**Hand-over note: robot that climbs bridge stay cables and films them**

I visited an inspection contractor who looks after cable-stayed bridges for several road authorities. Today, rope-access climbers check the cables' plastic sheaths. The firm wants a battery robot, controlled by radio, that drives up a stay cable and films the sheath all round in one pass. Every crew gets one, and sister firms will buy too: about 60 a year. It should be a middle-priced product that a crew's own workshop can repair.

**The cables**
- Smooth polyethylene sheaths, 90 to 200 mm outside, some slightly oval. They must not be scarred.
- Slopes from 20 degrees to upright, several hundred metres long.
- Both ends are anchored, so the robot has to go on from the side. Two people do this on the bridge deck with ordinary hand tools.

**The work**
- Carry up to 5 kg of the crew's own instruments, also on an upright cable.
- At least 0.15 m/s on every cable size.
- 1.5 hours on a charge. Their chargers and spare packs are 24 V, and packs are changed on site.
- Each picture must carry its distance along the cable.
- It must stop by itself before it reaches an anchorage.
- If power or radio fails up there, it has to come back down under control. Nobody may have to climb after it.

**Handling and surroundings**
- No more than 14 kg, lifted by one person with one hand.
- Packed for the van, it must fit a shelf space of 550 x 300 x 500 mm (length, width, height).
- Dry weather only, in air up to 40 °C, but drips from the cable must not stop it.

**Design reasoning**

**What an upright cable asks for**

The hardest case is an upright cable with 5 kg of instruments. I expect the robot to weigh 12 kg, so it must pull (12 + 5) × 9.81 = 167 N. At the 14 kg limit it would be 186 N. Weight presses nothing onto an upright cable, so the grip must come from a clamp.

**Getting round a 200 mm sheath**

| Layout | At the brief's limits | Result |
|---|---|---|
| Three 62 mm wheels at 120° | The lower two reach 162 × cos 30° = 140 mm to each side, and a 40 mm wide wheel adds 10: 300 mm before any frame | Too wide |
| Two clamps that inch along | Two 150 mm clamps in 550 mm leave 250 mm of stroke. At 0.15 m/s that gives 1.7 s for the stroke, the return and two changes of grip | Jerky pictures; each step risks the grip |
| Body above, carriage below, two waisted rollers on each | 266 mm wide when packed | Chosen |

The carriage comes off, so the robot goes on from the side. Two bent frames reach down past the cable. Their legs' inner faces stand 116 mm from the middle, 16 mm clear of a 200 mm sheath.

The upper rollers are 390 mm apart. Instruments on the top handle sit about 200 mm above the line along which the upper rollers grip, and make 49 N × 0.2 m = 9.8 N m. That shifts 25 N between the two upper rollers, which carry at least 254 N each.

**Rollers that fit every size**

Each roller is 96 mm long and 62 mm across its ends, with a V-shaped waist that centres any sheath. A 200 mm sheath touches it at a radius of 27.3 mm, a 90 mm one at about 19 mm. The tread is natural rubber, to grip without scarring.

**Clamping from 90 to 200 mm**

Between the largest and the smallest sheath, the lower rollers must rise by about 122 mm. Screws alone would need 122 turns of M6 on each of four legs. I split the job:

- **Coarse:** each leg carries a sliding strip with eight notches in each edge, 17 mm apart. Sprung latches on the carriage click into the inner ones. A latch's seat is hooked by 10°, so load draws its pin in, and a locking plunger keeps it shut.
- **Fine:** each lower roller sits in a swinging fork. A long nut on an M6 tie rod pushes the fork's 17 mm lever, and the roller is 88 mm out, so one turn lifts it by 5 mm. The forks cover 30 mm, more than a notch's pitch.

Eight tension springs pull the strips up with 63.5 N each, 508 N in all. The nuts are tightened until the strips reach the upper of two long engraved marks, so the force is the same on every size. On a 200 mm sheath the V raises the contact force to 508 / cos 22° = 548 N. At a friction of 0.4 that holds 219 N, and the robot slips below 0.30. One driven roller would hold only 110 N, so both upper rollers are driven.

The upper mark serves slopes under 45°, which ask for at most 167 × sin 45° = 118 N. On an upright cable it would fall short, at a friction of 0.4, where the sheath is more than about 5 mm thinner than where the clamp was set. Cables of 45° and more therefore get the lower mark, 5 mm further down. It stretches the springs to 78 N each, 626 N in all, which holds 270 N, and the robot slips only below 0.25. The forks can spare just those 30 − 17 − 8 = 5 mm beyond a notch's pitch and the rise to latch. Gentler slopes keep the upper mark, because the lower one presses harder on the sheath and hinders the unpowered descent.

At the lower mark a fork takes 313 N × 88 mm = 28 N m, which puts 1.6 kN in the rod. With the strips pulled nearly to their lower stops, it is 2.7 kN: 135 MPa in the M6 thread.

**Driving up, and coming back without power**

A self-locking worm drive would hold without power, but would also leave a dead robot stranded. I choose a planetary head that the robot's weight can turn, with a brake that is set by current.

Motor 0.136 N m × 27 (head) × 1.5 (belt) × 0.77 (efficiency) = 4.2 N m at each roller. The climb needs 167 N × 27.3 mm / 2 = 2.3 N m. The two brakes hold 2 × 0.2 × 40.5 = 16 N m against 4.6.

The belt lets the motor lie across the body beside its roller. It pulls 390 N at peak torque before pre-tension, and the head's shaft is good for 500 N. Whether the belt's two strands stay under that with pre-tension isn't shown; its setting must be worked out before release. If supply or radio fails, the brakes let go and a resting relay contact puts resistors across the motors, which slow the descent.

The brakes also let go when the robot is switched off, and it would then roll away down a slope. So each drive roller has a locking plunger, set by hand, in its belt's cheek. The pin drops into the face of the roller's pulley, where six holes catch it within 29 mm of travel. At the motor's peak torque it takes 8.4 N m / 14 mm = 600 N. Once pulled it stays out, so that it can't stop a robot that comes down by itself.

**Seeing all round and knowing where**

Eight cameras look at the sheath: crown, keel, and three on each side. The two flank cameras sit on arms that fold behind the frames; swung out, they make the robot about 307 mm wide. The drive rollers can't measure distance, since their working radius changes with the sheath and they may slip. A separate sprung wheel of 100 mm girth turns an encoder. A camera with a range sensor at each end looks for the anchorage.

**Body, supply and leads**

A 5 mm plate carries everything. The 24 V, 10 Ah pack slides in at the front. Boards sit behind it, and computer and radio on a deck above. Motor leads pass the plate through glands. The carriage's three cameras share a hub and one coiled lead, which unplugs under the body.

Off the cable, the forks' heels alone, 55 mm from the middle, would let the robot tip sideways at an estimated 13°. The carriage's rails therefore have feet, cut in one with them and 105 mm out, which make it about 23°.

**Pieces at 60 a year**

Moulds for the large covers would serve only 120 end covers a year, so covers are printed. Plates are cut from flat sheet without tooling.

| Pieces | Material | Process and what it asks |
|---|---|---|
| Covers, guides, belt guards | PA12 | Nylon powder printing; inserts where a screw must grip |
| Chassis, deck, rails, roller arms | 6061-T6 | Laser-cut flat; holes drilled in jigs, but for the deck's, which the laser cuts |
| Forked frames | 5052-H32, 4 mm | Laser, two bends of 6 mm inside radius |
| Notched strips, latches | Stainless 304 | Laser |
| Drive housings, roller brackets, carriage floor and ribs | 6061-T6 | Milled from plate |
| Roller cores; treads | 6061-T6; natural rubber | Turned; moulded on the primed core |
| Drive axles, trunnions | 42CrMo4 | Turned |
| Idler axles, latch pins | Stainless 303 | Turned |
| Lever arms | Wear steel, 450 HB | Laser, reamed |
| Bushes | Phosphor bronze | Turned |

At the frame's fixing screws, a leg's worst load gives 262 N × 31 mm / (119 × 4² / 6) = 26 MPa.

Gearmotors, belts, 608 bearings, battery, cameras, hub, computer, radio, encoder and plungers are bought.

**Assembly and service**

Build each roller on its axle. Hang each gearmotor under the chassis in its housing, then add bracket, roller, belt, cheek and locking plunger. Fit cameras, measuring wheel, battery tunnel, boards and deck, then frames and covers. The carriage is built separately. A belt slides on sideways once the side frame, the roller's locking plunger, the belt's cheek and the loose pulley flange are off. The pack comes out after one hatch screw and a plunger. The fuses are harder to reach: the handle's pin must be driven out before roof and shoulder panel lift off.

On site, set the plungers of both drive rollers, and turn the rollers until the pins drop in, before the body goes on the cable. Swing the flank cameras out, lift the carriage until it latches, let its locks drop in, tighten the two nuts to the mark for the slope, lock them, and plug in the carriage's lead. Then switch on, set the brakes and pull both rollers' plungers out to rest. Under 25° of slope, tie the recovery line to the top handle and pay it out. After the run, set the plungers again before switching off.

**Check against the brief**

| Target | Verdict |
|---|---|
| 90 to 200 mm sheaths | Met: notches give 119 mm, and the forks 13 mm more, or 13 − 5 = 8 mm at the lower clamp mark |
| On from the side, hand tools | Met: latches by hand, nuts by spanner |
| 5 kg on an upright cable | To be tested: 270 N of grip against 167 at a friction of 0.4, but a wet sheath may give less |
| 0.15 m/s | Met at 24 V: 0.17 on 90 mm, 0.25 on 200 mm; with a nearly empty pack to be tested |
| 1.5 hours, 24 V | 240 Wh / 160 W = 1.5 h, with no reserve; at 0.17 m/s that is 459 m up and back; to be tested. The pack is 54 x 294 x 43 mm with its own contacts: the buyer must say whether the crews' spare packs match |
| Pictures all round, with distance | To be tested |
| Stops before the anchorage | To be tested |
| Returns without power | Estimated to creep down from about 25° of slope; missed from 20° to 25°, where it must trail a recovery line; open until the drive turns back more easily or the buyer agrees to the line |
| No scars | To be tested |
| 14 kg, lifted with one hand | Estimated at 12 kg, on one bar; weight and balance to be tested |
| 550 x 300 x 500 mm packed | Met: 498 x 266 x 451 |
| Drips, 40 °C | Covers have vents and no gaskets, and boards are varnished; to be tested |
| Middle price | Not costed; pieces and bought units must be priced, and the buyer asked for a limit |
| Repair in the crew's workshop | Partly met: most pieces unscrew, but a worn tread must be moulded again on its core; ready-moulded rollers must be stocked for exchange |

Weak spots, all still open: even at the lower mark, grip at a friction of 0.4 falls below an upright cable's need where the sheath is more than about 9 mm thinner than where the clamp was set. At the upper mark, the strips reach their stops and the clamp goes slack at about 6 mm. The buyer must say how much a sheath varies along one cable; if it is that much, the strips need softer springs and more than their 7 mm of upward travel. The motor supply's soft-start switch may run near its temperature limit if both motors stay at peak current in hot air; its heat at 40 °C must be calculated, and a larger switch fitted if it passes the limit.

Before release, grip must be measured on wet and thin sheaths, the clamp's marks set by it, the 25° rechecked and the stance tried on a tilted floor. The radio's reach over several hundred metres, from half under an aluminium roof, isn't shown either and must be measured.

design.py (build123d, millimetres) builds the pieces and their assembly, and ends with product, the parts list, where each made piece names the folder of its shop programs. Its other words: bodies: what moves as one, the first standing still; joins: how the copies of a body hold; joints: a tree, each at 0 in the pose drawn; stops: copies that meet at the end of a range; couples: gears, screws, belts and cables; followers: pushed along until they touch; springs: their two ends; cables: drawn only; order: each copy with the way it comes from, and how far; show: about six seconds of the product at work; stands: false if it is held, hung or bolted down; mounted: what a wall, door or bench holds; pushed: stays until it is moved on; yearly: how many are made in a year; spec: the ratings, loads, sizes and flows of such a product; drives: what moves each axis; tools: tool points with their payload. Part 1 of 4:

FILE: design.py
"""Stay-cable inspection robot. X runs across the cable, Y along it (the hatch is at -Y), Z toward the roof."""
import functools
import math

from build123d import *


RUNNING_FIT, PRESS_FIT = 0.05, 0.04  # off and on a shaft in a reamed hole
LEAD_IN = 0.4
DOWEL_PRESS = 0.02  # off a hole that holds an ISO 2338 dowel
SMALL_DOWEL = (3, 8)  # ISO 2338, in the mast's foot and the belt cheeks
M4_THREAD = 9.5  # depth of blind M4 threads

# ---- Cable and rollers
PIPE_D, PIPE_Z = 200, 152
PIPE_WALL, PIPE_Y = 6.2, (-600, 820)  # the wall and the ends of this length
ROLLER_HALF, ROLLER_R = 48, 31
VEE_ROOT_R, WAIST_BLEND = 8.5, 20
CROWN, CONTACT_R = (27.1, 36, 40), 27.3  # radius, place and blend of each flank's crown, on which a 200 sheath runs, 11 from the tread's edge
ROLLER_REACH = 120  # from the cable's axis to a roller's; the tread is squeezed by 0.25
UPPER_Y, UPPER_Z = 195, PIPE_Z + ROLLER_REACH
LOWER_Y, LOWER_Z = 178, PIPE_Z - ROLLER_REACH
RIM_R, RIM_W = 26, 6
CORE_WAIST_R, CORE_WAIST_HALF, CORE_BORE = 8, 6, 11
DISH_R, DISH_FLOOR_R, DISH_X = 24, 23, 41
BEARING_D, BEARING_OD, BEARING_W, INNER_RING_OD = 8, 22, 7, 12.5  # 608 bearing
SEAT_PRESS = 0.01  # on an outer ring, which its end disc clamps
DISC_D, DISC_BORE, DISC_T = 45.7, 18, 2
DISC_PCD, DISC_SCREWS, DISC_THREAD = 28, 3, 5
AXLE_D, IDLER_THREAD = 10, 11
STUB_ENDS = (-66, 76.5)  # tips of a drive axle
SPACER_D, SPACER_BORE = 11, 8.2  # the bore
CHEEK_X = 49.5  # inner faces of the brackets and arms

# ---- Covers; heights (H) count from the body's underside, and corners are (x, distance ahead, height)
BODY_Z, SEAM = 307, 0.3
WALL = 2.5
BAND_X, BAND_Y, BAND_H = 95, 150, 33
NOSE_X, NOSE_Y = 59, 232
SKIRT_Y, SKIRT_DROP = 123, 21
GRIP_Y, GRIP_H, GRIP_DEPTH = 78, (11.5, 30.5), 13
SIDE_WINDOW = (150, 11)
LAMP_PORT, LAMP_PORTS, LAMP_PORT_PITCH = 10, 6, 27  # behind the pane; the wall between them carries the grip's lip
POD_X, POD_Y, POD_H = 92, (129, 151), 74
ROOF_X, ROOF_Y, ROOF_H = 60, (97, 118), 95
WING_FOOT, WING_TOP, WING_RIDGE = (53.5, 224.5, 25), (61.6, 209, POD_H), (76, 134.5, 84.5)
TOWER_X, TOWER_H = 41, 55
FACE_X, FACE_Y = 34, 240
DECK_CORNER, DECK_FRONT = (TOWER_X, 220, 82), (33, 228, 82)
HOOD_RIDGE, HOOD_LIP, HOOD_ROOT = (36, 158, 92), (25, 238, 78), (TOWER_X, 170, 82)
PANEL_X, PANEL_KNEE_H, PANEL_BLEND = 76, 80, 22
PANEL_FLANGE_X = 38
VENT_D, VENT_H = 2.3, 55.5
VENT_PITCH, VENT_COUNT = (3.4, 4.3), (6, 8)  # across, up
WINDOW_X, WINDOW_Y, WINDOW_H = 18.5, 233, (TOWER_H, 76)
GLASS_T, GLASS_LAP = 2, 1.5
WINDOW_LAND = 1  # the funnel's straight throat, and so the thinnest edge of the lip that the pane lies on
HATCH_X, HATCH_H, HATCH_R = 32.5, (2.5, 50.5), 3
HATCH_T, HATCH_PIN, HATCH_PIN_D = 5, (-29.7, -237.5), 2  # thickness and hinge pin
TAB_X, TAB_H, TAB_R = 34.5, 26.5, 4.2
FINGER_NOTCH = (6, 5, 10)
DRAIN_X, DRAIN_H, DRAIN = 52.5, 30, (10, 2.4)
COVER_BOSSES = [(s * x, -y) for s in (-1, 1) for x, y in ((80, 168), (54, 225))]
PANEL_FEET = [(69, y) for y in (-95, 95)]
ROOF_SCREWS = [(45, y) for y in (-75, 75)]
BOSS_D, INSERT_D, INSERT_L = 9, 4, 6  # M3 heat-set inserts
ROOF_PLATE, ROOF_SINK = (104, 193, 3), 2.5

# ---- Mast
MAST_Y, MAST_D = -23, 10
MAST_FOOT_D, MAST_THREAD, MAST_DOWEL_Y = 20, 15, 7
BAR_Z, BAR_D, BAR_L, BAR_END_R = 444, 14, 84, 6
BAR_SOCKET, BAR_PIN = 3.5, (4, BAR_D)  # floor of the post's socket past the bar's axis, and the ISO 2338 pin through both

# ---- Forked frames and clamp
FRAME_T, FRAME_BEND_R, FRAME_ANGLE = 4, 6, 26.5
FRAME_TOP, FRAME_KNEE_Z = 312, 280
FRAME_X, LEG_X = BAND_X - WALL, 120  # outer faces
LEG_KNEE_Z = FRAME_KNEE_Z - (LEG_X - FRAME_X) / math.tan(math.radians(FRAME_ANGLE))
LEG_Y, LEG_W = 105, 40
ARCH_Y, ARCH_Z = 55, 254
TONGUE_W, TONGUE_NECK, TONGUE_END = 22, (216, 208), 102  # the tongue behind the strip
FRAME_SCREW_Y, FRAME_SCREW_Z, FRAME_SCREW_HOLE = 106, 303, 6.4
SLEEVE_D, SLEEVE_BORE, SLEEVE_L, SLEEVE_FLANGE = 10, 6.2, WALL + 0.1, (12.5, 0.8)  # the sleeve's body
STRIP_T, STRIP_PLAY, STRIP_Z = 3, 0.2, (59, 196)
STRIP_X = LEG_X + STRIP_PLAY
NOTCHES, NOTCH_PITCH, NOTCH_Z = 8, 17, 74
NOTCH_Y, NOTCH_D, NOTCH_RAMP = 17, 6.4, 12.6
NOTCH_HOOK, NOTCH_LIFT = 10, 1.5  # degrees by which a seat rises toward the edge, and room for a pin to lift over it
FOOT_R = 8  # the foot's inner corner, which pushes a latch aside
STRIP_UP, STRIP_DOWN = 7, 23  # spring travel, longer than the forks can pull after latching
STRIP_BUSH_Z = (110, 162)
TICK, TICK_PITCH, TICKS = (0.4, 0.3), 2.5, (7, 3, 7, 3, 3)  # on the tongue: width and depth, pitch, lengths; the strip's top is set to a long one, from 45 degrees of slope to the lower
BUSH_D, BUSH_BORE, BUSH_FLANGE, BUSH_PLAY = 7, 4.1, (11, 0.8), 0.4
SPRING_X, SPRING_Y, SPRING_Z, SPRING_SHANK = 128, 8.5, (83, 213), 7
LEG_SPRING = dict(wire=1.6, outer=9, active_coils=56, free_length=113)  # 64 N as fitted, 43 and 131 N at the stops
POST_AF, POST_NECK, POST_HEAD = 6, 3, 5.5
POST_HOLE, POST_STUD = 4.2, 3.2  # the stud behind the plate, and its nut

# ---- Chassis and what it carries
CHASSIS_Z, CHASSIS_T, CHASSIS_CHAMFER = 308, 5, 0.4
FLOOR_Z = CHASSIS_Z + CHASSIS_T
CHASSIS_CORNERS = [(x, LEG_Y + LEG_W / 2 + 1.5) for x in (FRAME_X - FRAME_T - 0.1, FRAME_X - SEAM)] + [(FRAME_X - SEAM, 149), (57, 229)]  # notched for the frames
MOUNT, MOUNT_BOLT_Y = (16, 240, 14), (-90, -30, 30, 90)
MOUNT_X = FRAME_X - FRAME_T - MOUNT[0] / 2
DECK_Z, DECK_T, DECK_CORNERS = 361, 3, [(47.5, 138), (72, 144), (72, 158), (42, 182), (20, 226)]  # waisted, so that the shoulder panels lift out
DECK_WINDOW, DECK_WINDOW_Y, DRIVER_WAY = (44, 58), 169, 7
PILLAR_D, PILLAR_THREAD = 9, 11
PILLARS = [(s * x, y) for s in (-1, 1) for x, y in ((42, -60), (42, 14), (66, -151), (66, 151))]
# The pack's 14 cells lie in two staggered layers: four pairs end to end above (281 of the 291 inside), and three pairs below (211).
# Under the upper layer that leaves 20 at the face for the grip and the plunger, and 56 at the back for the contacts and the protection board.
CELL_D, PACK_WALL = 21.2, 1.2  # size 21700, 70.2 long
BATTERY, BATTERY_Y = (54, 294, 43), 60
BATTERY_GRIP = (48, 16, (2.5, BATTERY[2] - CELL_D - 2 * PACK_WALL))  # width, depth and heights of the pocket
GRIP_RIB, GRIP_HEAD = 9, (17, 3)  # finger and thumb take the rib behind its head
PLUNGER_Y, PLUNGER_PIN, PLUNGER_STROKE = -219, 5, 5  # an M8 index plunger holds the pack in
SOCKET, SOCKET_SCREW_X = (44, 12, 20), 17
TUNNEL_T, TUNNEL_R = 1.5, 1.5
TUNNEL_INSIDE, TUNNEL_Y = (55, 44), (-222, BATTERY_Y + 8)
TUNNEL_TAB, TUNNEL_SCREW_X = (15, 16), 39
TUNNEL_TAB_Y = (TUNNEL_Y[0] + TUNNEL_TAB[1] / 2, TUNNEL_Y[1] - TUNNEL_TAB[1] / 2)
TUNNEL_WINDOWS = [(y, 34, 64) for y in (-172, -91, -10)]  # y, width, length
MOTOR_LEAD_X, MOTOR_GROMMET = 66.5, (7, 4)  # where a motor's fixed lead leaves its brake
GLANDS = [(-MOTOR_LEAD_X, -136), (MOTOR_LEAD_X, 136)]  # M12, over the brakes; the motors' leads go through before their contacts are clicked into the plugs
SPLIT_GLANDS = [(59, -36), (-59, 36)]  # M20, closed round leads that have their plugs on
CARRIAGE_SOCKET, CARRIAGE_SOCKET_HOLE = (64, 178), 12.2

# ---- Electrics
BOARD_T, BOARD_SPACER, BOARD_EDGE, BOARD_CORNER_R = 1.6, 4, 4, 2
BOARD_Z = FLOOR_Z + BOARD_SPACER
CONTROL_BOARD, CONTROL_AT = (108, 80), (0, 114)
DRIVER_BOARD, DRIVERS_AT = (50, 56), [(-27, 187), (27, 187)]
HEAT_PAD = 16
CONTROL_PLUGS = {"battery": (27, -33), "main switch": (-24, -31.5), "charger": (-41, -25), "stop button": (-16, 15.5), "power 1": (8, -4), "power 2": (8, 6),
                 "resistor 1": (-26, -13), "resistor 2": (-26, -2.5), "brake 1": (-49, 22), "brake 2": (-41, 22), "computer": (-40, 33), "link": (-24, 35.5),
                 "radio": (-10, 35.5), "signals 1": (8, 34), "signals 2": (28, 34), "measuring wheel": (34, -34), "carriage": (13, 20)}  # pin 1 of each
DRIVER_PLUGS = {"power": (-21, -7), "motor": (-3.96, -21.5), "Hall sensors": (-21, 15), "signals": (21, 3)}
RESISTOR, RESISTOR_HOLES, RESISTORS_AT = (12, 28, 14), [(-10, -9), (10, 9)], [(-47, -94), (47, -94)]
COMPUTER, COMPUTER_Y = (80, 96, 24), 80
RADIO, RADIO_Y = (56, 76, 16), -96
PORT, PORT_H = (13, 6, 7), 8  # a socket in a unit's case, and its height
COMPUTER_PORTS = [(x, -1, 0) for x in (-26, -9, 8, 25)] + [(x, 1, 0) for x in (-26, -9, 8, 25)] + [(x, -1, 7) for x in (-26, 8, 25)]  # x, end, and height over PORT_H
RADIO_PORTS = [(-16, 1, 0), (14, 1, 0)]
END_CAMERA, END_CAMERA_Y, END_CAMERA_SCREW_X = (30, 18, 17), 215, 10
PANEL_PARTS = {"stop": (-11, 27, 16.2), "switch": (16, 36, 12.2), "charge": (16, 17, 12.2)}  # x, height and hole in the rear panel
PANEL_DEPTH = {"stop": 26, "switch": 22, "charge": 18}

# ---- Drives; (u, v) count from the roller's axis, toward the middle and up
BELT_PITCH, BELT_W, BELT_T = 5, 15, 1.7  # HTD 5M, 235 long and 3.8 over its teeth; it pulls 195 N at rated torque and 390 N at the peak
BELT_X, BELT_CENTRES, BELT_SLOT = 50, 60.8, 2
BELT_ROOM = 16.5  # between the flanges, for an HTD 5M belt that is sold 14.2 to 15.8 wide
MOTOR_TEETH, ROLLER_TEETH = 18, 27
PITCH_LINE, GROOVE_DEPTH, GROOVE_R, GROOVE_FLANK, TOOTH_R = 0.57, 2.16, 1.6, 6, 0.45  # HTD 5M: pitch line over the tips, and a groove's form
PULLEY_NECK_D, PULLEY_FLANGE_D, PULLEY_COUNTERBORE = 36, 31, 6.2
PULLEY_FLANGE_T, PULLEY_RELIEF = (0.8, 1), (22, 1)  # its own flange and the loose one; run-out for the cutter
MOTOR_PULLEY_L = PULLEY_FLANGE_T[0] + BELT_ROOM
MOTOR_D, MOTOR_L, GEARBOX_L = 42, 90, 40
BRAKE = (28, 22)  # on the motor's back, set by current: 0.2 N m, which is 8 N m at the roller
MOTOR_PILOT, MOTOR_PCD, MOTOR_SCREW_WAY = (25, 2), 35, 6
MOTOR_SHAFT, SHAFT_FIT, SHAFT_THREAD = (12, 24), 0.02, 10  # its end has a DIN 332 centre hole M4
MOTOR_KEY, KEY_SEAT = (4, 14), 2.5  # DIN 6885 key, 4 x 4 x 14
MOTOR_RATIO, MOTOR_RPM, MOTOR_NM, DRIVE_EFFICIENCY = 27, 3500, 0.136, 0.77
MOTOR_V = 14
MOTOR_U = math.sqrt(BELT_CENTRES**2 - MOTOR_V**2)
HOUSING_X, HOUSING_WALL, CHEEK_T = (41.5, 67), 4, 4
DRIVE_TOP, DRIVE_BOTTOM, DRIVE_BACK = CHASSIS_Z - UPPER_Z, -8, 91
HOUSING_NOSE = [(24, DRIVE_TOP), (24, 26), (35, 13, 8), (35, DRIVE_BOTTOM)]
BELT_POCKET = [(10, -20), (78, -20), (78, 32, 4), (52, 32, 10), (42, 28.6), (10, 26)]
CHEEK_SCREWS, CHEEK_DOWELS = [(29, 31.6), (84.5, 14), (84.5, -2)], [(38, 32.2), (84.5, 6)]
CHEEK_NOTCH, FLANGE_SCREW_WAY = (68, 21), 11  # the notch lets the cheek come off under the frame mount
GUARD_R, GUARD_T, GUARD_TOP_U, GUARD_BOTTOM, GUARD_KNEE_U = 26.5, 2, 13, -11, 49
GUARD_SCREWS = [(18, 31), (52, -13)]
HOUSING_BOLT_X, HOUSING_BOLT_U, BRACKET_BOLT_U = 54, (36, 84.5), (39, 84.5)
BRACKET_T, BRACKET_STEP, BRACKET_WINDOW, BRACKET_SLOT = 12, 33, 31, 14
BRACKET_TIP_R, BRACKET_NECK = 11, 17
LOCK_POCKET = 5  # depth in a roller's pulley, for the pin that holds the robot while it is switched off

# ---- Sheath cameras and measuring wheel
# Eight cameras see every part of a sheath within 70 degrees of square: crown, keel, and an upper, a flank and a lower one on each side.
CAMERA, CAMERA_LENS, CAMERA_HOLES, CAMERA_THREAD, CAMERA_SOCKET = (20, 20, 10), 4, 10, 7, (8, 5)
UPPER_CAMERA, LOWER_CAMERA = (96, 250, FRAME_ANGLE), (87, 38, -53)  # x, z, and the angle of its back above the level
UPPER_CAMERA_Y, CROWN_CAMERA_Y, KEEL_CAMERA = -80, -60, (0, 20, 14.5)
KEEL_ANGLE, KEEL_X, KEEL_SCREWS = (10, 2), (-18, 38), [(-13, 4.5), (33, 4.5)]
HUB, HUB_X = (18, 44, 10), 21
# A flank camera's arm lies behind the yoke for carrying, and is swung down through the arch for a run.
# It is swung while the carriage is off: in the top notch, a latch stands in its way.
FLANK_HINGE, FLANK_REACH, FLANK_SWING = (-45, 14), 123, 90  # the hinge's y, and its distance down the yoke's slope
FLANK_T, FLANK_W, FLANK_BOSS_R, FLANK_STOP = 2.5, 14, (8, 14), 11
FLANK_BUSH_D, FLANK_GAP, FLANK_FLANGE, WAVE_WASHER = 8, 0.7, (12, 0.8), (8.4, 16, 0.5)
CAMERA_LEAD_D, ARM_CLIP, ARM_CLIP_HOLES = 3.5, (7, 1.5, 6.5), [(24, 3), (68, 3)]  # P-clips: width, thickness under the screw, and from screw to lead
CAMERA_BRACKET_T, CAMERA_BRACKET_R = 2, 2
CAMERA_BRACKET_X, CAMERA_FLANGE = (46, 70), 18
CAMERA_BRACKET_SCREWS = [(x, CAMERA[1] / 2 + CAMERA_FLANGE - 5) for x in (52, 64)]
LEAD_D, LEAD_CLIP_DOWN = 5, 52  # the carriage's lead, and its clip's distance down the far yoke's slope
WHEEL_TYRE = (26, 3)  # bore and cord: 100 mm a turn
WHEEL_W, WHEEL_HUB, WHEEL_BORE = 5, (11, 6), 4.05
WHEEL_Y, WHEEL_Z = -12, PIPE_Z + PIPE_D / 2 + WHEEL_TYRE[0] / 2 + WHEEL_TYRE[1] - 0.2
WHEEL_PIVOT, WHEEL_ARM_X, WHEEL_SWING = (38, 294), 5, (-5, 14)
WHEEL_BRACKET, WHEEL_BOLT_Y = (14, 28, 23), 9
WHEEL_SEAT, WHEEL_SEAT_THREAD = (8, 286), 6
WHEEL_SPRING = dict(wire=0.6, outer=7.2, active_coils=8, free_length=34)
ENCODER, ENCODER_SHAFT, ENCODER_PCD = (22, 22), (4, 19), 15

# ---- Carriage
CARRIAGE_FLOOR, CARRIAGE_Z = (98, 198, 12), 20
CARRIAGE_WINDOW = (54, 70, 45)  # width, length and place
RIB_Y, RIB_T = 30, 8
RIB_BOLT_X, RIB_SCREW_Z = (35, 44.5), (46.5, 56)
RAIL_X, RAIL_Y, RAIL_Z, RAIL_WAIST = (99, 105), 131, (37, 63, 84), (54, 66)  # bottom, top of the middle and top of the ends
RAIL_FOOT = (42, 66), (47, 61)  # along Y, at the rail and on the floor; clear of the keys for the forks' pivots and of the carriage's lead
HANDLE_X, HANDLE_Z, HANDLE_D, HANDLE_L = 113, 49, 10, 156
HANDLE_SLEEVE_D, HANDLE_SLEEVE_Y = 15, (11, 53)
HANDLE_SCREW_Y, HANDLE_SPACER, HANDLE_COUNTERBORE = 70, (3.2, 6, 4), (6.2, 3)
# A latch is a lever on a pivot beyond its pin, so that load draws the pin in. One hand on each side lifts the carriage and presses both its levers.
LATCH_T, LATCH_PIVOT, LATCH_R, LATCH_SWING = 5, (93, 44), 7, 15
LATCH_TIP, LATCH_HEEL = (10, (80, 88)), (117, 50)
LATCH_BUSH_FLANGE = (12, 0.8)
# An index plunger in each latch drops into the rail once the latch is home. Locked, a latch yields neither to a hand on its lever nor to a ramp of the strip.
LOCK_AT, LOCK_HOLE = (72, 75), 6
LATCH_PIN_Y, LATCH_PIN_HOLE, LATCH_PIN_HEAD, LATCH_PIN_COLLAR = LEG_Y - NOTCH_Y, 6, (8, 1.2), 3
LATCH_X = RAIL_X[1] + STRIP_PLAY
LEG_PLAY, LIP_PLAY = 2, 0.6  # a bent leg may stand so far in or out
GUIDE_X, GUIDE_Z, GUIDE_LAND = (113.5, 124), (56, 81), (60, 75)  # faces of the body and the lip
GUIDE_SEAT_Y, GUIDE_LEAD, GUIDE_SCREWS, GUIDE_COUNTERBORE = 119.5, 0.5, [(101.5, 62), (101.5, 75)], (8.2, 2.5)
GUIDE_EYE, EYE_R, EYE_GAP = (119, 135.5), 5, 4  # the lead snaps into it
LATCH_SPRING_AT, LATCH_SPRING_L = (108.5, 112), 22
LATCH_SPRING = dict(wire=0.7, outer=6.4, active_coils=13, free_length=31)  # 8 N as fitted; 3 N at the lever opens it

# ---- Roller forks and their lifting nuts
FORK_PIVOT, FORK_SWING = (90, 26), (-11, 9)  # from 16.9 under their drawn place to 13.7 over it, the idlers bridge a notch's pitch
ARM_T, ARM_BOTTOM, ARM_END_R = 6, -11, 13
ARM_HEEL = [(ARM_BOTTOM, -4, 9), (2, -FORK_PIVOT[1], 3), (16, -FORK_PIVOT[1], 3), (34, ARM_BOTTOM, 10)]  # off the cable the robot stands on these four and on the rails' feet, keel 8 clear
FORK_BAR, FORK_BAR_AT = (32, 10), (30, -4)
FORK_SCREW_GAP, FORK_THREAD = 10, 12
FORK_DOWEL_GAP, FORK_DOWEL, DOWEL_HOLES = 24, (4, 12), (3.98, 4.05)  # ISO 2338 dowels, tight in the bar and free in the arms
PIVOT_FLANGE = (15, 1.5)
PIVOT_D, PIVOT_BORE, PIVOT_GAP, PIVOT_THREAD = 12, 6.1, 0.5, 14
PIVOT_PLAY = 0.5  # under each bush's flange, so that a fork of the thickest plate still swings free
LEVER, LEVER_HALF, TRUNNION_D = 17, 9, 16
TRUNNION_SPIGOT, TRUNNION_FLAT, TRUNNION_PLAY = (10, 5.5), 4.2, 0.1  # the flat keeps the cross hole in line with the rod
TRUNNION_THREAD, TRUNNION_HOLE, TRUNNION_WASHER = 9.6, 9.5, (6.4, 14, 1.5)  # the washer is DIN 6796, drawn pressed flat
ROD_X, ROD_Z = -68, FORK_PIVOT[1] + LEVER
ROD_L, ROD_HOLE = 390, 6.2
LIFT_NUT, LIFT_KNOB = (10, 79), (15, 14)  # across the flats or diameter, and length
THRUST_WASHER, LIMIT_FLANGE = (6.4, 17, 3), (14.2, 1.1)  # DIN 6340 and ISO 7043
LIFT_BORE, LIFT_THREAD = 6.5, 20


LOW = (Align.CENTER, Align.CENTER, Align.MIN)
CLEARANCE = {3: 3.4, 4: 4.5, 5: 5.5, 6: 6.6}
PITCH = {3: 0.5, 4: 0.7, 5: 0.8, 6: 1, 8: 1.25, 12: 1.5, 20: 1.5}
SINK = {3: 6.72, 4: 8.96}  # countersunk heads
CAP_HEAD = {3: 5.5, 4: 7, 5: 8.5, 6: 10}
RIGHT, LEFT, BACK, FORE, UP, DOWN = (1, 0, 0), (-1, 0, 0), (0, 1, 0), (0, -1, 0), (0, 0, 1), (0, 0, -1)


def pairs(points):
    """Each point, and its mirror image in the first coordinate."""
    return [(s * p[0], *p[1:]) for p in points for s in (-1, 1)]


def fours(x, y):
    return [(sx * x, sy * y) for sx in (-1, 1) for sy in (-1, 1)]


def mirrored(half):
    """A closed outline from its right half."""
    return list(half) + [(-p[0], *p[1:]) for p in reversed(half) if p[0]]


def polar(radius, degrees):
    return (radius * math.cos(math.radians(degrees)), radius * math.sin(math.radians(degrees)))


def outline(points):
    """A face through (u, v) corners; a third number rounds that corner."""
    with BuildSketch(mode=Mode.PRIVATE) as sketch:
        turning = sum(a[0] * b[1] - b[0] * a[1] for a, b in zip(points, [*points[1:], points[0]]))
        Polygon(*[p[:2] for p in (points if turning > 0 else points[::-1])], align=None)
        for u, v, radius in (p for p in points if len(p) > 2 and p[2]):
            fillet(sketch.vertices().sort_by_distance((u, v, 0))[0], radius)
    return sketch.sketch


def block(x, y, z, mode=Mode.ADD):
    """A box between two values on each axis."""
    with Locations((min(x), min(y), min(z))):
        Box(abs(x[1] - x[0]), abs(y[1] - y[0]), abs(z[1] - z[0]), align=Align.MIN, mode=mode)


def faceted(corners, wall=0.0):
    """The convex block through (x, distance ahead, height) corners and their mirror images; with a wall, the room inside it."""
    solid = hull = ConvexPolyhedron([(x, -y, h) for x, y, h in pairs(corners)], mode=Mode.PRIVATE).solid()
    for face in hull.faces() if wall else []:
        solid = solid.split(Plane(face.center(), z_dir=face.normal_at()).offset(-wall), Keep.BOTTOM)
    return solid


def at(point, way=(0, 0, 1), across=None):
    """The place of a piece whose own z points that way."""
    return Location(Plane(point, x_dir=across, z_dir=way))


def bore(points, way, d, depth):
    """Flat-bottomed holes into the piece being built."""
    with Locations(*[at(point, way) for point in points]):
        Cylinder(d / 2, depth, align=LOW, mode=Mode.SUBTRACT)


def tapped(points, way, d, depth):
    """Blind threads, with the tap drill's hole running on beneath."""
    bore(points, way, d, depth)
    bore(points, way, d - PITCH[d], depth + 1.5 * PITCH[d])


def turned(profile):
    """A piece revolved about z from its (radius, z) half section."""
    with BuildPart() as piece:
        with BuildSketch(Plane.XZ):
            add(outline(profile))
        revolve(axis=Axis.Z)
    return piece.part


def ring(inside, outside, height, lead_in=0):
    with BuildPart() as piece:
        Cylinder(outside / 2, height, align=LOW)
        Hole(inside / 2)
        if lead_in:
            chamfer(piece.edges().filter_by(GeomType.CIRCLE), lead_in)
    return piece.part


def stud(d, root, tip):
    """Half section of a threaded end, from its relief at the shoulder to its chamfered tip."""
    way, pitch = math.copysign(1, tip - root), PITCH[d]
    neck, relief = d / 2 - 0.7 * pitch, root + way * max(1.5 * pitch, 1)
    return [(neck, root), (neck, relief), (d / 2, relief), (d / 2, tip - way * 0.7 * pitch), (neck, tip)]


def blind(d, mouth, floor):
    """Half section of a blind thread, from the axis out to its last turn."""
    drill, end = (d - PITCH[d]) / 2, floor + math.copysign(1.5 * PITCH[d], floor - mouth)
    return [(0, end), (drill, end), (drill, floor), (d / 2, floor)]


def plate(corners, thickness, holes=(), slots=(), bores=()):
    """A flat piece. Holes are (u, v, d), and so are bores, which are reamed and have a lead-in on both faces; slots are (u, v, d, length between centres, angle)."""
    with BuildPart() as flat:
        with BuildSketch():
            add(outline(corners) if isinstance(corners, list) else corners)
            for u, v, d in holes:
                with Locations((u, v)):
                    Circle(d / 2, mode=Mode.SUBTRACT)
            for u, v, d, length, angle in slots:
                with Locations((u, v)):
                    SlotCenterToCenter(length, d, rotation=angle, mode=Mode.SUBTRACT)
        extrude(amount=thickness)
        for u, v, d in bores:
            with Locations(at((u, v, thickness), UP), at((u, v, 0), DOWN)):
                CounterSinkHole(d / 2, d / 2 + LEAD_IN, counter_sink_angle=90)
    return flat.part


def tangent(point, centre, radius, side):
    """Where a line from the point touches a circle; side is 1 or -1."""
    du, dv = point[0] - centre[0], point[1] - centre[1]
    u, v = polar(radius, math.degrees(math.atan2(dv, du) + side * math.acos(radius / math.hypot(du, dv))))
    return (centre[0] + u, centre[1] + v)


def nosed(corners, centre, radius):
    """An anticlockwise outline that runs from its last corner round a circle and back to its first."""
    with BuildSketch(mode=Mode.PRIVATE) as sketch:
        add(outline([*corners, tangent(corners[-1], centre, radius, 1), centre, tangent(corners[0], centre, radius, -1)]))
        with Locations(centre):
            Circle(radius)
    return sketch.sketch


# ================================================================ Covers

def panel_section(wall=0.0):
    """The shoulder panels' outline across the body, or the room inside them."""
    lean = math.atan2(PANEL_X - ROOF_X, ROOF_H - PANEL_KNEE_H)
    knee, crease = wall * math.tan(lean / 2), wall * math.tan((math.pi / 2 - lean) / 2)
    return outline(mirrored([(PANEL_X - wall, -10), (PANEL_X - wall, PANEL_KNEE_H - knee, PANEL_BLEND - wall), (ROOF_X - crease, ROOF_H - wall)]))


def hatch_outline(gap=0.0):
    with BuildSketch(mode=Mode.PRIVATE) as sketch:
        with Locations((0, sum(HATCH_H) / 2)):
            RectangleRounded(2 * (HATCH_X - gap), HATCH_H[1] - HATCH_H[0] - 2 * gap, HATCH_R - gap)
        with Locations((TAB_X - TAB_R, TAB_H)):
            SlotCenterToCenter(2 * TAB_R, 2 * (TAB_R + SEAM - gap))
    return sketch.sketch


def make_end_cover():
    """The faceted nose, the same at both ends: band, collar with vents, wings, tower with the hatch's opening, and hood over the window."""
    under, seat = -10, FLOOR_Z - BODY_Z
    blocks = [
        [(x, y, h) for x, y in ((BAND_X, BAND_Y - 10), (BAND_X, BAND_Y), (NOSE_X, NOSE_Y)) for h in (under, BAND_H)],
        [(POD_X, y, h) for y in POD_Y for h in (WING_FOOT[2], POD_H)] + [(ROOF_X, y, h) for y in ROOF_Y for h in (WING_FOOT[2], ROOF_H)],
        [(POD_X, POD_Y[1], h) for h in (WING_FOOT[2], POD_H)] + [WING_FOOT, WING_TOP, WING_RIDGE, (ROOF_X, ROOF_Y[1], WING_FOOT[2]), (ROOF_X, ROOF_Y[1], WING_RIDGE[2])],
        [(x, y, h) for x, y in ((TOWER_X, NOSE_Y), (FACE_X, FACE_Y)) for h in (under, TOWER_H)]
        + [DECK_CORNER, DECK_FRONT] + [(TOWER_X, ROOF_Y[1], h) for h in (under, DECK_CORNER[2])],
        [(ROOF_X, y, h) for y in (ROOF_Y[0] + 10, ROOF_Y[1]) for h in (TOWER_H, ROOF_H)]
        + [HOOD_RIDGE, HOOD_ROOT, WING_RIDGE, (*HOOD_ROOT[:2], TOWER_H), (*WING_RIDGE[:2], TOWER_H)],
        [(x, y, h) for x, y, top in (HOOD_RIDGE, HOOD_LIP, (HOOD_RIDGE[0], ROOF_Y[1], HOOD_RIDGE[2])) for h in (TOWER_H, top)] + [DECK_FRONT, (FACE_X, FACE_Y, TOWER_H)],
    ]
    skin = [faceted(corners) for corners in blocks]
    rooms = [faceted(corners, WALL) for corners in blocks]
    front = Plane.XZ.offset(FACE_Y)
    with BuildPart() as cover:
        add(skin)
        add(rooms, mode=Mode.SUBTRACT)
        # frame behind hatch and window, backing of the finger notch, screw bosses
        block((-TOWER_X + 1, TOWER_X - 1), (-NOSE_Y, -NOSE_Y + 3), (seat, TOWER_H - 1))
        for solid, (low, high) in ((skin[3], (0, TOWER_H)), (skin[5], (TOWER_H, ROOF_H))):
            add(solid & Solid.make_box(100, 20, high - low, Plane((-50, -NOSE_Y - 20 + (low > 0), low))))
        block((TOWER_X - 2, TOWER_X + FINGER_NOTCH[0] + 1.5), (-NOSE_Y + 1, -NOSE_Y + FINGER_NOTCH[1] + 1.5), (TAB_H - FINGER_NOTCH[2] / 2 - 1.5, BAND_H))
        with Locations(*[(x, y, seat) for x, y in COVER_BOSSES]):
            Cylinder(BOSS_D / 2 + 0.5, 2 * INSERT_L, align=LOW)
            Cylinder(INSERT_D / 2, INSERT_L + 2, align=LOW, mode=Mode.SUBTRACT)
        # open below and toward the middle, where it stands on the side bands
        block((-100, 100), (-250, 0), (under - 1, 0), Mode.SUBTRACT)
        block((-100, 100), (-BAND_Y - SEAM, 0), (0, BAND_H + SEAM), Mode.SUBTRACT)
        with BuildSketch(Plane.XZ):
            add(panel_section(WALL))
        extrude(amount=ROOF_Y[1], mode=Mode.SUBTRACT)
        # vents in the two walls that face the shoulder panels
        for side in (-1, 1):
            x = (POD_X + PANEL_X) / 2
            with BuildSketch(Plane((side * x, -(POD_Y[0] - POD_X + x), VENT_H), x_dir=(1, -side, 0), z_dir=(side, 1, 0))):
                with GridLocations(*VENT_PITCH, *VENT_COUNT):
                    Circle(VENT_D / 2)
            extrude(amount=WALL + 1, both=True, mode=Mode.SUBTRACT)
        # window: a funnel down to the glass, which lies in a rebate from inside
        with BuildSketch(front.offset(0.1)):
            add(outline(mirrored([(HATCH_X + 0.5, WINDOW_H[0]), (HOOD_LIP[0] - 0.5, WINDOW_H[1])])))
        with BuildSketch(Plane.XZ.offset(WINDOW_Y + WINDOW_LAND)):
            add(outline(mirrored([(WINDOW_X, WINDOW_H[0]), (WINDOW_X, WINDOW_H[1])])))
        loft(mode=Mode.SUBTRACT)
        block((-WINDOW_X, WINDOW_X), (-WINDOW_Y - WINDOW_LAND, -WINDOW_Y), WINDOW_H, Mode.SUBTRACT)
        lap = GLASS_LAP + 0.1
        block((-WINDOW_X - lap, WINDOW_X + lap), (-WINDOW_Y, -WINDOW_Y + 6), (WINDOW_H[0] - lap, WINDOW_H[1] + lap), Mode.SUBTRACT)
        # hatch: rebate, way for the battery, hinge pin and the screw's insert
        with BuildSketch(front):
            add(hatch_outline())
            with Locations((HATCH_PIN[0], sum(HATCH_H) / 2)):
                Rectangle(2 * (HATCH_X + HATCH_PIN[0]), HATCH_H[1] - HATCH_H[0])  # room for the leaf to swing
        extrude(amount=-HATCH_T, mode=Mode.SUBTRACT)
        block((-HATCH_X + 3, HATCH_X - 3), (-FACE_Y, -NOSE_Y + 4), (seat - 0.5, HATCH_H[1] - 0.5), Mode.SUBTRACT)
        with Locations(HATCH_PIN):
            Cylinder(HATCH_PIN_D / 2 + 0.1, TOWER_H - 1.5, align=LOW, mode=Mode.SUBTRACT)
        with BuildSketch(front):
            with Locations((TAB_X, TAB_H)):
                Circle(INSERT_D / 2)
        extrude(amount=-HATCH_T - INSERT_L - 1, mode=Mode.SUBTRACT)
        with Locations((TOWER_X + FINGER_NOTCH[0] / 2, -NOSE_Y + FINGER_NOTCH[1] / 2, TAB_H)):
            Box(*FINGER_NOTCH, mode=Mode.SUBTRACT)
        with Locations(*pairs([(DRAIN_X, -NOSE_Y, DRAIN_H)])):
            Box(DRAIN[0], 2 * WALL + 1, DRAIN[1], mode=Mode.SUBTRACT)
    return cover.part


def make_side_band():
    """The side of the body, with its grip recess and the skirt over the forked frame. The pane only lies on the recess's back wall, and carries nothing."""
    back, middle = BAND_X - GRIP_DEPTH, sum(GRIP_H) / 2
    with BuildPart() as band:
        with BuildSketch(Plane.YZ.offset(BAND_X)):
            add(outline(mirrored([(SKIRT_Y, -SKIRT_DROP), (BAND_Y, 0), (BAND_Y, BAND_H)])))
        extrude(amount=-WALL)
        block((PANEL_X + SEAM, BAND_X), (-BAND_Y, BAND_Y), (BAND_H - WALL, BAND_H))
        block((PANEL_X + SEAM, BAND_X), (-GRIP_Y - WALL, GRIP_Y + WALL), (FLOOR_Z - BODY_Z + SEAM, BAND_H))
        for y in (-BAND_Y + 12, BAND_Y - 12):  # ribs that stand on the chassis
            block((back, BAND_X), (y - 1, y + 1), (FLOOR_Z - BODY_Z, BAND_H))
        block((back, BAND_X), (-GRIP_Y, GRIP_Y), GRIP_H, Mode.SUBTRACT)
        with Locations((back, 0, middle)):
            Box(2 * GLASS_T, SIDE_WINDOW[0] + 0.2, SIDE_WINDOW[1] + 0.2, mode=Mode.SUBTRACT)
        with BuildSketch(Plane.YZ.offset(back)), Locations((0, middle)), GridLocations(LAMP_PORT_PITCH, 1, LAMP_PORTS, 1):
            SlotOverall(LAMP_PORT, SIDE_WINDOW[1] - 2 * GLASS_LAP)
        extrude(amount=PANEL_X - back, mode=Mode.SUBTRACT)
        with BuildSketch(Plane.YZ.offset(BAND_X)):
            with Locations(*pairs([(FRAME_SCREW_Y, FRAME_SCREW_Z - BODY_Z)])):
                Circle(SLEEVE_D / 2 + SEAM)
        extrude(amount=-WALL, mode=Mode.SUBTRACT)
    return band.part


def make_shoulder_panel():
    """The curved grey panel between the end covers; it stands on two feet and carries the roof."""
    seat, reach = FLOOR_Z - BODY_Z, ROOF_Y[0] - SEAM
    with BuildPart() as panel:
        with BuildSketch(Plane.XZ):
            add(panel_section())
            add(panel_section(WALL), mode=Mode.SUBTRACT)
        extrude(amount=POD_Y[0], both=True)
        with BuildSketch(Plane.XY.offset(seat)):
            half = [(PANEL_FLANGE_X, reach), (ROOF_X + SEAM / 2, reach), (POD_X + SEAM / 2, reach + POD_X - ROOF_X)]
            add(outline(half + [(x, -y) for x, y in reversed(half)]))
        extrude(amount=ROOF_H, mode=Mode.INTERSECT)
        block((PANEL_X - 5, PANEL_X + 1), (-GRIP_Y, GRIP_Y), (0, GRIP_H[1] - 2), Mode.SUBTRACT)  # lets the status lamps reach the side window
        with Locations(*[(x, y, seat) for x, y in PANEL_FEET]):
            Cylinder(BOSS_D / 2 + 0.5, 2 * INSERT_L, align=LOW)
            Cylinder(INSERT_D / 2, INSERT_L + 2, align=LOW, mode=Mode.SUBTRACT)
        ledge = ROOF_PLATE[0] / 2 + SEAM
        block((PANEL_FLANGE_X, ledge + WALL), (-reach, reach), (ROOF_H - WALL - ROOF_SINK, ROOF_H))
        block((0, ledge), (-reach, reach), (ROOF_H - ROOF_SINK, ROOF_H), Mode.SUBTRACT)
        with Locations(*[(x, y, ROOF_H - ROOF_SINK) for x, y in ROOF_SCREWS]):
            Cylinder(BOSS_D / 2, 2 * INSERT_L, align=(Align.CENTER, Align.CENTER, Align.MAX))
            Hole(INSERT_D / 2, INSERT_L + 2)
    return panel.part


def door(holes=()):
    """A leaf that closes an end cover: hinged on a pin at one edge, with a tab for its screw at the other."""
    with BuildPart() as leaf:
        with BuildSketch(Plane.XZ.offset(FACE_Y)):
            add(hatch_outline(SEAM))
            with Locations((TAB_X, TAB_H)):
                Circle(CLEARANCE[3] / 2, mode=Mode.SUBTRACT)
            for x, h, d in holes:
                with Locations((x, h)):
                    Circle(d / 2, mode=Mode.SUBTRACT)
        extrude(amount=-HATCH_T)
        with BuildSketch():
            with Locations((HATCH_PIN[0] + 40, HATCH_PIN[1])):
                SlotCenterToCenter(80, HATCH_T)
            with Locations(HATCH_PIN):
                Circle(HATCH_PIN_D / 2 + 0.15, mode=Mode.SUBTRACT)
        extrude(amount=TOWER_H, mode=Mode.INTERSECT)
    return leaf.part


def make_hatch():
    return door()


def make_switch_panel():
    """Closes the rear end, with the stop button, main switch and charging socket"""
    return door(PANEL_PARTS.values())


def make_roof():
    with BuildPart() as roof:
        with BuildSketch():
            RectangleRounded(*ROOF_PLATE[:2], 1)
            with Locations((0, MAST_Y)):
                Circle(MAST_D / 2 + 0.2, mode=Mode.SUBTRACT)
        extrude(amount=ROOF_PLATE[2])
        with Locations(*[(x, y, ROOF_PLATE[2]) for x, y in pairs(ROOF_SCREWS)]):
            CounterSinkHole(CLEARANCE[3] / 2, SINK[3] / 2, counter_sink_angle=90)
    return roof.part


DECK_TOP, ROOF_Z = DECK_Z + DECK_T, BODY_Z + ROOF_H - ROOF_SINK
MAST_SHOULDER, MAST_TOP = ROOF_Z - DECK_TOP, BAR_Z + BAR_SOCKET - DECK_TOP


def make_mast_post():
    """Bolted and dowelled to the deck; its shoulder props the roof, and its top stands in the bar, on a cross pin."""
    r, foot, shoulder, top = MAST_D / 2, MAST_FOOT_D / 2, MAST_SHOULDER, MAST_TOP
    with BuildPart() as post:
        add(turned([(3, 0), (foot, 0), (foot, shoulder), (r, shoulder), (r, top - LEAD_IN), (r - LEAD_IN, top), (0, top), *blind(6, 0, MAST_THREAD)]))
        bore([(r, 0, top - BAR_SOCKET)], LEFT, BAR_PIN[0] + RUNNING_FIT, MAST_D)
        bore([(0, MAST_DOWEL_Y, 0)], UP, SMALL_DOWEL[0] - DOWEL_PRESS, SMALL_DOWEL[1] - DECK_T + 1)
    return post.part


def make_mast_bar():
    with BuildPart() as bar:
        Cylinder(BAR_D / 2, BAR_L)
        fillet(bar.edges().filter_by(GeomType.CIRCLE), BAR_END_R)
        bore([(BAR_D / 2, 0, 0)], LEFT, MAST_D + 0.1, BAR_D / 2 + BAR_SOCKET)
        bore([(0, -BAR_D / 2, 0)], BACK, BAR_PIN[0] - DOWEL_PRESS, BAR_D)
    return bar.part


def make_end_window():
    with BuildPart() as glass:
        with BuildSketch():
            RectangleRounded(2 * (WINDOW_X + GLASS_LAP), WINDOW_H[1] - WINDOW_H[0] + 2 * GLASS_LAP, 0.5)
        extrude(amount=GLASS_T)
    return glass.part


def make_side_window():
    with BuildPart() as glass:
        with BuildSketch():
            RectangleRounded(*SIDE_WINDOW, 0.5)
        extrude(amount=GLASS_T)
    return glass.part


# ================================================================ Chassis and deck

def both_ends(points):
    """Points of the front half, and the same turned round for the rear."""
    return [(s * x, s * y) for s in (1, -1) for x, y in points]


def board_holes(size, centre=(0, 0)):
    return [(centre[0] + x, centre[1] + y) for x, y in fours(size[0] / 2 - BOARD_EDGE, size[1] / 2 - BOARD_EDGE)]


DRIVE_BOLTS = both_ends([(HOUSING_BOLT_X, u - UPPER_Y) for u in HOUSING_BOLT_U] + [(-CHEEK_X - BRACKET_T / 2, u - UPPER_Y) for u in BRACKET_BOLT_U])
MOUNT_BOLTS = both_ends([(MOUNT_X, y) for y in MOUNT_BOLT_Y])
WHEEL_BRACKET_X = WHEEL_ARM_X - PIVOT_GAP - WHEEL_BRACKET[0] / 2
WHEEL_BOLTS = [(WHEEL_BRACKET_X, WHEEL_PIVOT[0] + s * WHEEL_BOLT_Y) for s in (-1, 1)]
WHEEL_SPRING_AT = (WHEEL_ARM_X + ARM_T / 2, WHEEL_SEAT[0])
DRIVER_SCREWS = [hole for centre in DRIVERS_AT for hole in board_holes(DRIVER_BOARD, centre)]
BOARD_SCREWS = board_holes(CONTROL_BOARD, CONTROL_AT) + DRIVER_SCREWS
RESISTOR_SCREWS = [(x + dx, y + dy) for x, y in RESISTORS_AT for dx, dy in RESISTOR_HOLES]
TUNNEL_SCREWS = pairs([(TUNNEL_SCREW_X, y) for y in TUNNEL_TAB_Y])
SOCKET_SCREWS = pairs([(SOCKET_SCREW_X, BATTERY_Y + SOCKET[1] / 2)])
CHASSIS_SUNK = DRIVE_BOLTS + MOUNT_BOLTS + WHEEL_BOLTS + PILLARS
BRACKET_SCREWS = both_ends([(x, UPPER_CAMERA_Y + y) for x, y in CAMERA_BRACKET_SCREWS])
CROWN_SCREWS = pairs([(CAMERA_HOLES / 2, CROWN_CAMERA_Y)])
CHASSIS_M3 = BOARD_SCREWS + RESISTOR_SCREWS + TUNNEL_SCREWS + SOCKET_SCREWS + BRACKET_SCREWS + [WHEEL_SPRING_AT]
CHASSIS_THREADS = [(*p, 12) for p in GLANDS] + [(*p, 20) for p in SPLIT_GLANDS] + [(0, PLUNGER_Y, 8)]
COVER_SCREWS, PANEL_SCREWS = both_ends(COVER_BOSSES), both_ends(PANEL_FEET)
COMPUTER_SCREWS, RADIO_SCREWS = board_holes(COMPUTER, (0, COMPUTER_Y)), board_holes(RADIO, (0, RADIO_Y))
END_CAMERA_SCREWS = fours(END_CAMERA_SCREW_X, END_CAMERA_Y)


def from_quarter(corners, radius):
    """An outline from the corners of one quarter, all rounded."""
    return mirrored([(x, -y, radius) for x, y in reversed(corners)] + [(x, y, radius) for x, y in corners])


def make_chassis():
    holes = [(*p, 3) for p in CHASSIS_M3] + [(*p, CLEARANCE[3]) for p in COVER_SCREWS + PANEL_SCREWS] + CHASSIS_THREADS + [(*CARRIAGE_SOCKET, CARRIAGE_SOCKET_HOLE)]
    with BuildPart() as chassis:
        add(plate(from_quarter(CHASSIS_CORNERS, 1.5), CHASSIS_T, holes))
        chamfer([edge for face in chassis.faces().filter_by(Plane.XY) for edge in face.outer_wire().edges()], CHASSIS_CHAMFER)
        with Locations(*[at((*p, 0), DOWN) if p in PILLARS else at((*p, CHASSIS_T)) for p in CHASSIS_SUNK]):
            CounterSinkHole(CLEARANCE[4] / 2, SINK[4] / 2, counter_sink_angle=90)
        with Locations(*[(*p, CHASSIS_T) for p in CROWN_SCREWS]):
            CounterSinkHole(CLEARANCE[3] / 2, SINK[3] / 2, counter_sink_angle=90)
    return chassis.part


def make_frame_mount():
    with BuildPart() as mount:
        Box(*MOUNT, align=(Align.CENTER, Align.CENTER, Align.MAX))
        bore([(0, y, 0) for y in MOUNT_BOLT_Y], DOWN, 4, MOUNT[2])
        bore([(MOUNT[0] / 2, s * FRAME_SCREW_Y, FRAME_SCREW_Z - CHASSIS_Z) for s in (-1, 1)], LEFT, 6, MOUNT[0])
    return mount.part


def make_deck():
    holes = [(*p, CLEARANCE[4]) for p in PILLARS] + [(*p, CLEARANCE[3]) for p in COMPUTER_SCREWS + RADIO_SCREWS + END_CAMERA_SCREWS] + [(0, MAST_Y, CLEARANCE[6])]
    ways = pairs([(*DRIVER_SCREWS[0], DRIVER_WAY)])  # for a driver, down to two board screws that the deck hides
    with BuildPart() as deck:
        add(plate(from_quarter(DECK_CORNERS, 5), DECK_T, holes + ways + [(0, MAST_Y + MAST_DOWEL_Y, SMALL_DOWEL[0] + RUNNING_FIT)]))
        with BuildSketch():
            with Locations((0, -DECK_WINDOW_Y), (0, DECK_WINDOW_Y)):
                RectangleRounded(*DECK_WINDOW, 6)
        extrude(amount=DECK_T, mode=Mode.SUBTRACT)
    return deck.part

def make_pillar():
    height = DECK_Z - FLOOR_Z
    return turned([(2, 0), (PILLAR_D / 2, 0), (PILLAR_D / 2, height), (2, height), *blind(4, height, height - PILLAR_THREAD)[::-1], *blind(4, 0, PILLAR_THREAD)])


def make_battery_tunnel():
    """A hat section over the battery, on four tabs."""
    half, high, t, r = TUNNEL_INSIDE[0] / 2, TUNNEL_INSIDE[1], TUNNEL_T, TUNNEL_R
    with BuildPart() as tunnel:
        with BuildSketch(Plane.XZ.offset(-TUNNEL_Y[1])):
            add(outline(mirrored([(half + TUNNEL_TAB[0], 0), (half + TUNNEL_TAB[0], t), (half + t, t, r), (half + t, high + t, r + t)])))
            add(outline(mirrored([(half + TUNNEL_TAB[0], -1), (half + TUNNEL_TAB[0], 0), (half, 0, r + t), (half, high, r)])), mode=Mode.SUBTRACT)
        extrude(amount=TUNNEL_Y[1] - TUNNEL_Y[0])
        block((-50, 50), (TUNNEL_Y[0] + TUNNEL_TAB[1], TUNNEL_Y[1] - TUNNEL_TAB[1]), (0, r + 3 * t), Mode.SUBTRACT)
        bore([(*p, 0) for p in TUNNEL_SCREWS], UP, CLEARANCE[3], t)
        with BuildSketch(Plane.XY.offset(high)):
            for y, width, length in TUNNEL_WINDOWS:
                with Locations((0, y)):
                    RectangleRounded(width, length, 6)
        extrude(amount=t, mode=Mode.SUBTRACT)
    return tunnel.part


def board(size):
    return plate([(x, y, BOARD_CORNER_R) for x, y in mirrored([(size[0] / 2, -size[1] / 2), (size[0] / 2, size[1] / 2)])], BOARD_T, [(*p, 3.2) for p in board_holes(size)])


def make_control_board():
    return board(CONTROL_BOARD)


def make_driver_board():
    return board(DRIVER_BOARD)


def by_camera(camera, behind, across):
    """The (x, z) place so far behind a sheath camera's middle, and so far across it."""
    (x, z), (c, s) = camera[:2], polar(1, camera[2])
    return (x + behind * c - across * s, z + behind * s + across * c)


def camera_holes(camera):
    return [by_camera(camera, 0, s * CAMERA_HOLES / 2) for s in (-1, 1)]


def camera_bracket_leaf():
    """Corners (x, depth under the chassis) of the leaf that an upper camera is screwed to."""
    (left, right), half, end = CAMERA_BRACKET_X, CAMERA[2] / 2 - 0.5, CAMERA[0] / 2
    tip = [by_camera(UPPER_CAMERA, *corner) for corner in ((-half, 0), (-half, -end), (half, -end), (half, 2 * end))]
    return [(left, 0), (left, -16, 3), *[(x, z - CHASSIS_Z, 3) for x, z in tip], (right, -16, 3), (right, 0)]


def make_camera_bracket():
    t, r, face = CAMERA_BRACKET_T, CAMERA_BRACKET_R, CAMERA[1] / 2
    with BuildPart() as bracket:
        with BuildSketch(Plane.YZ):
            add(outline([(face, 0, r + t), (face + CAMERA_FLANGE, 0), (face + CAMERA_FLANGE, -t), (face + t, -t, r), (face + t, -80), (face, -80)]))
        extrude(amount=LEG_X)
        with BuildSketch(Plane.XZ):
            add(outline(camera_bracket_leaf()))
        extrude(amount=-50, mode=Mode.INTERSECT)
        bore([(x, face, z - CHASSIS_Z) for x, z in camera_holes(UPPER_CAMERA)], BACK, CLEARANCE[3], t)
        bore([(*p, 0) for p in CAMERA_BRACKET_SCREWS], DOWN, CLEARANCE[3], t)
    return bracket.part


FLANK_SCREWS = [(FLANK_REACH, s * CAMERA_HOLES / 2) for s in (-1, 1)]
FLANK_BUSH_L = FLANK_GAP + FLANK_T


def make_camera_arm():
    """A wave washer holds it where it is put; the head of a stop screw ends its swing, in the gap of its boss."""
    (hub, boss), half, pad = FLANK_BOSS_R, FLANK_W / 2, CAMERA[0] / 2
    head = math.degrees(math.asin(CAP_HEAD[3] / 2 / FLANK_STOP))
    side = [(0, half), (FLANK_REACH - 2 * pad, half), (FLANK_REACH - pad, pad), (FLANK_REACH + pad, pad, 3)]
    with BuildSketch(mode=Mode.PRIVATE) as shape:
        Circle(boss)
        add(outline([(0, 0), *[polar(2 * boss, angle) for angle in (180 - FLANK_SWING - head, 180 - FLANK_SWING / 2, 180 + head)]]), mode=Mode.SUBTRACT)
        Circle(hub)
        add(outline(side + [(p[0], -p[1], *p[2:]) for p in reversed(side)]))
    with BuildPart() as arm:
        add(plate(shape.sketch, FLANK_T, [(*p, 3) for p in ARM_CLIP_HOLES], bores=[(0, 0, FLANK_BUSH_D)]))
        with Locations(*[at((*p, 0), DOWN) for p in FLANK_SCREWS]):
            CounterSinkHole(CLEARANCE[3] / 2, SINK[3] / 2, counter_sink_angle=90)
    return arm.part


def make_arm_bush():
    return flanged(BUSH_BORE, FLANK_BUSH_D - RUNNING_FIT, FLANK_BUSH_L, FLANK_FLANGE)


KEEL_FACE = KEEL_CAMERA[1] - CAMERA[1] / 2
KEEL_HOLES = [(x + s * CAMERA_HOLES / 2, KEEL_CAMERA[2]) for x in (KEEL_CAMERA[0], HUB_X) for s in (-1, 1)]


def make_keel_angle():
    """Under the carriage's floor, with the keel camera and the hub on its upright leg."""
    leg, wall = KEEL_ANGLE
    with BuildPart() as angle:
        block(KEEL_X, (KEEL_FACE - leg, KEEL_FACE), (CARRIAGE_Z - wall, CARRIAGE_Z))
        block(KEEL_X, (KEEL_FACE - wall, KEEL_FACE), (CARRIAGE_Z - leg, CARRIAGE_Z))
        bore([(*p, CARRIAGE_Z) for p in KEEL_SCREWS], DOWN, CLEARANCE[3], wall)
        bore([(x, KEEL_FACE, z) for x, z in KEEL_HOLES], FORE, CLEARANCE[3], wall)
    return angle.part


# ================================================================ Rollers and drives

DISC_HOLES = [polar(DISC_PCD / 2, 360 * k / DISC_SCREWS) for k in range(DISC_SCREWS)]
LOCK_POCKETS = [(-u, -v) for u, v in DISC_HOLES]  # between the pulley's counterbores, which catch the locking pin too; its plunger stands over the first
MOTOR_HOLES = [polar(MOTOR_PCD / 2, 45 + 90 * k) for k in range(4)]
MOTOR_SCREWS = MOTOR_HOLES[:2] + MOTOR_HOLES[3:]  # the fourth hole lies under the belt, where no key reaches
BEARING_X = DISH_X  # outer faces of the bearings
SHOULDER_X = BEARING_X - BEARING_W
CORE_SKIN = [(RIM_R, ROLLER_HALF), (RIM_R, ROLLER_HALF - RIM_W), (CORE_WAIST_R, CORE_WAIST_HALF)]
TREAD_SKIN = [(ROLLER_R, ROLLER_HALF, 0.6), CROWN, (VEE_ROOT_R, 0, WAIST_BLEND)]


def end_to_end(half):
    """A (radius, z) section from its upper half."""
    return list(half) + [(p[0], -p[1], *p[2:]) for p in reversed(half) if p[1]]


def make_roller_core():
    seat, floor = (BEARING_OD - SEAT_PRESS) / 2, SHOULDER_X
    hollow = [(CORE_BORE / 2, floor - 1), (DISC_BORE / 2, floor - 1), (DISC_BORE / 2, floor), (seat, floor), (seat, DISH_X - LEAD_IN),
              (seat + LEAD_IN, DISH_X), (DISH_FLOOR_R, DISH_X), (DISH_R, ROLLER_HALF)]
    with BuildPart() as core:
        add(turned(end_to_end(hollow + CORE_SKIN)))
        for s in (-1, 1):
            tapped([(x, y, s * DISH_X) for x, y in DISC_HOLES], (0, 0, -s), 3, DISC_THREAD)
    return core.part


def make_tread():
    """Rubber, moulded onto the blasted and primed core. A worn one is turned off and moulded anew, once the axle has pushed the bearings out."""
    return turned(end_to_end(CORE_SKIN[::-1] + TREAD_SKIN))


def make_end_disc():
    """Closes the core's dish over a bearing, and clamps its outer ring."""
    with BuildPart() as disc:
        add(ring(DISC_BORE, DISC_D, DISC_T))
        bore([(*p, 0) for p in DISC_HOLES], UP, CLEARANCE[3], DISC_T)
    return disc.part


def tip_radius(teeth):
    return teeth * BELT_PITCH / math.pi / 2 - PITCH_LINE


def toothed(teeth):
    """Section of an HTD 5M pulley."""
    tip = tip_radius(teeth)
    root = tip - GROOVE_DEPTH + GROOVE_R
    mouth = (GROOVE_R + (tip + 1 - root) * math.sin(math.radians(GROOVE_FLANK))) / math.cos(math.radians(GROOVE_FLANK))
    groove = nosed([(tip + 1, -mouth), (tip + 1, mouth)], (root, 0), GROOVE_R)
    with BuildSketch(mode=Mode.PRIVATE) as section:
        Circle(tip)
        with PolarLocations(0, teeth):
            add(groove, mode=Mode.SUBTRACT)
        fillet([v for v in section.vertices() if math.hypot(v.X, v.Y) > tip - 0.01], TOOTH_R)
    return section.sketch


PULLEY_TEETH_Z = (BELT_X - DISH_X, BELT_X + BELT_W - DISH_X)


def make_roller_pulley():
    """An end disc with the belt's teeth on a neck"""
    neck, top = PULLEY_TEETH_Z
    with BuildPart() as pulley:
        add(make_end_disc())
        Cylinder(PULLEY_NECK_D / 2, neck, align=LOW)
        with BuildSketch(Plane.XY.offset(neck)):
            add(toothed(ROLLER_TEETH))
        extrude(amount=top - neck)
        Hole(DISC_BORE / 2)
        with Locations(*[(*p, top) for p in DISC_HOLES]):
            CounterBoreHole(CLEARANCE[3] / 2, PULLEY_COUNTERBORE / 2, top - DISC_T)
        bore([(*p, top) for p in LOCK_POCKETS], DOWN, PULLEY_COUNTERBORE, LOCK_POCKET)
    return pulley.part


MOTOR_PULLEY_Z = BELT_X + BELT_W / 2 - HOUSING_X[0]  # from the gearhead's face to the belt's middle
MOTOR_PULLEY_BACK = MOTOR_SHAFT[1] - MOTOR_PULLEY_L
KEYWAY_TOP = MOTOR_SHAFT[0] / 2 + 1.8
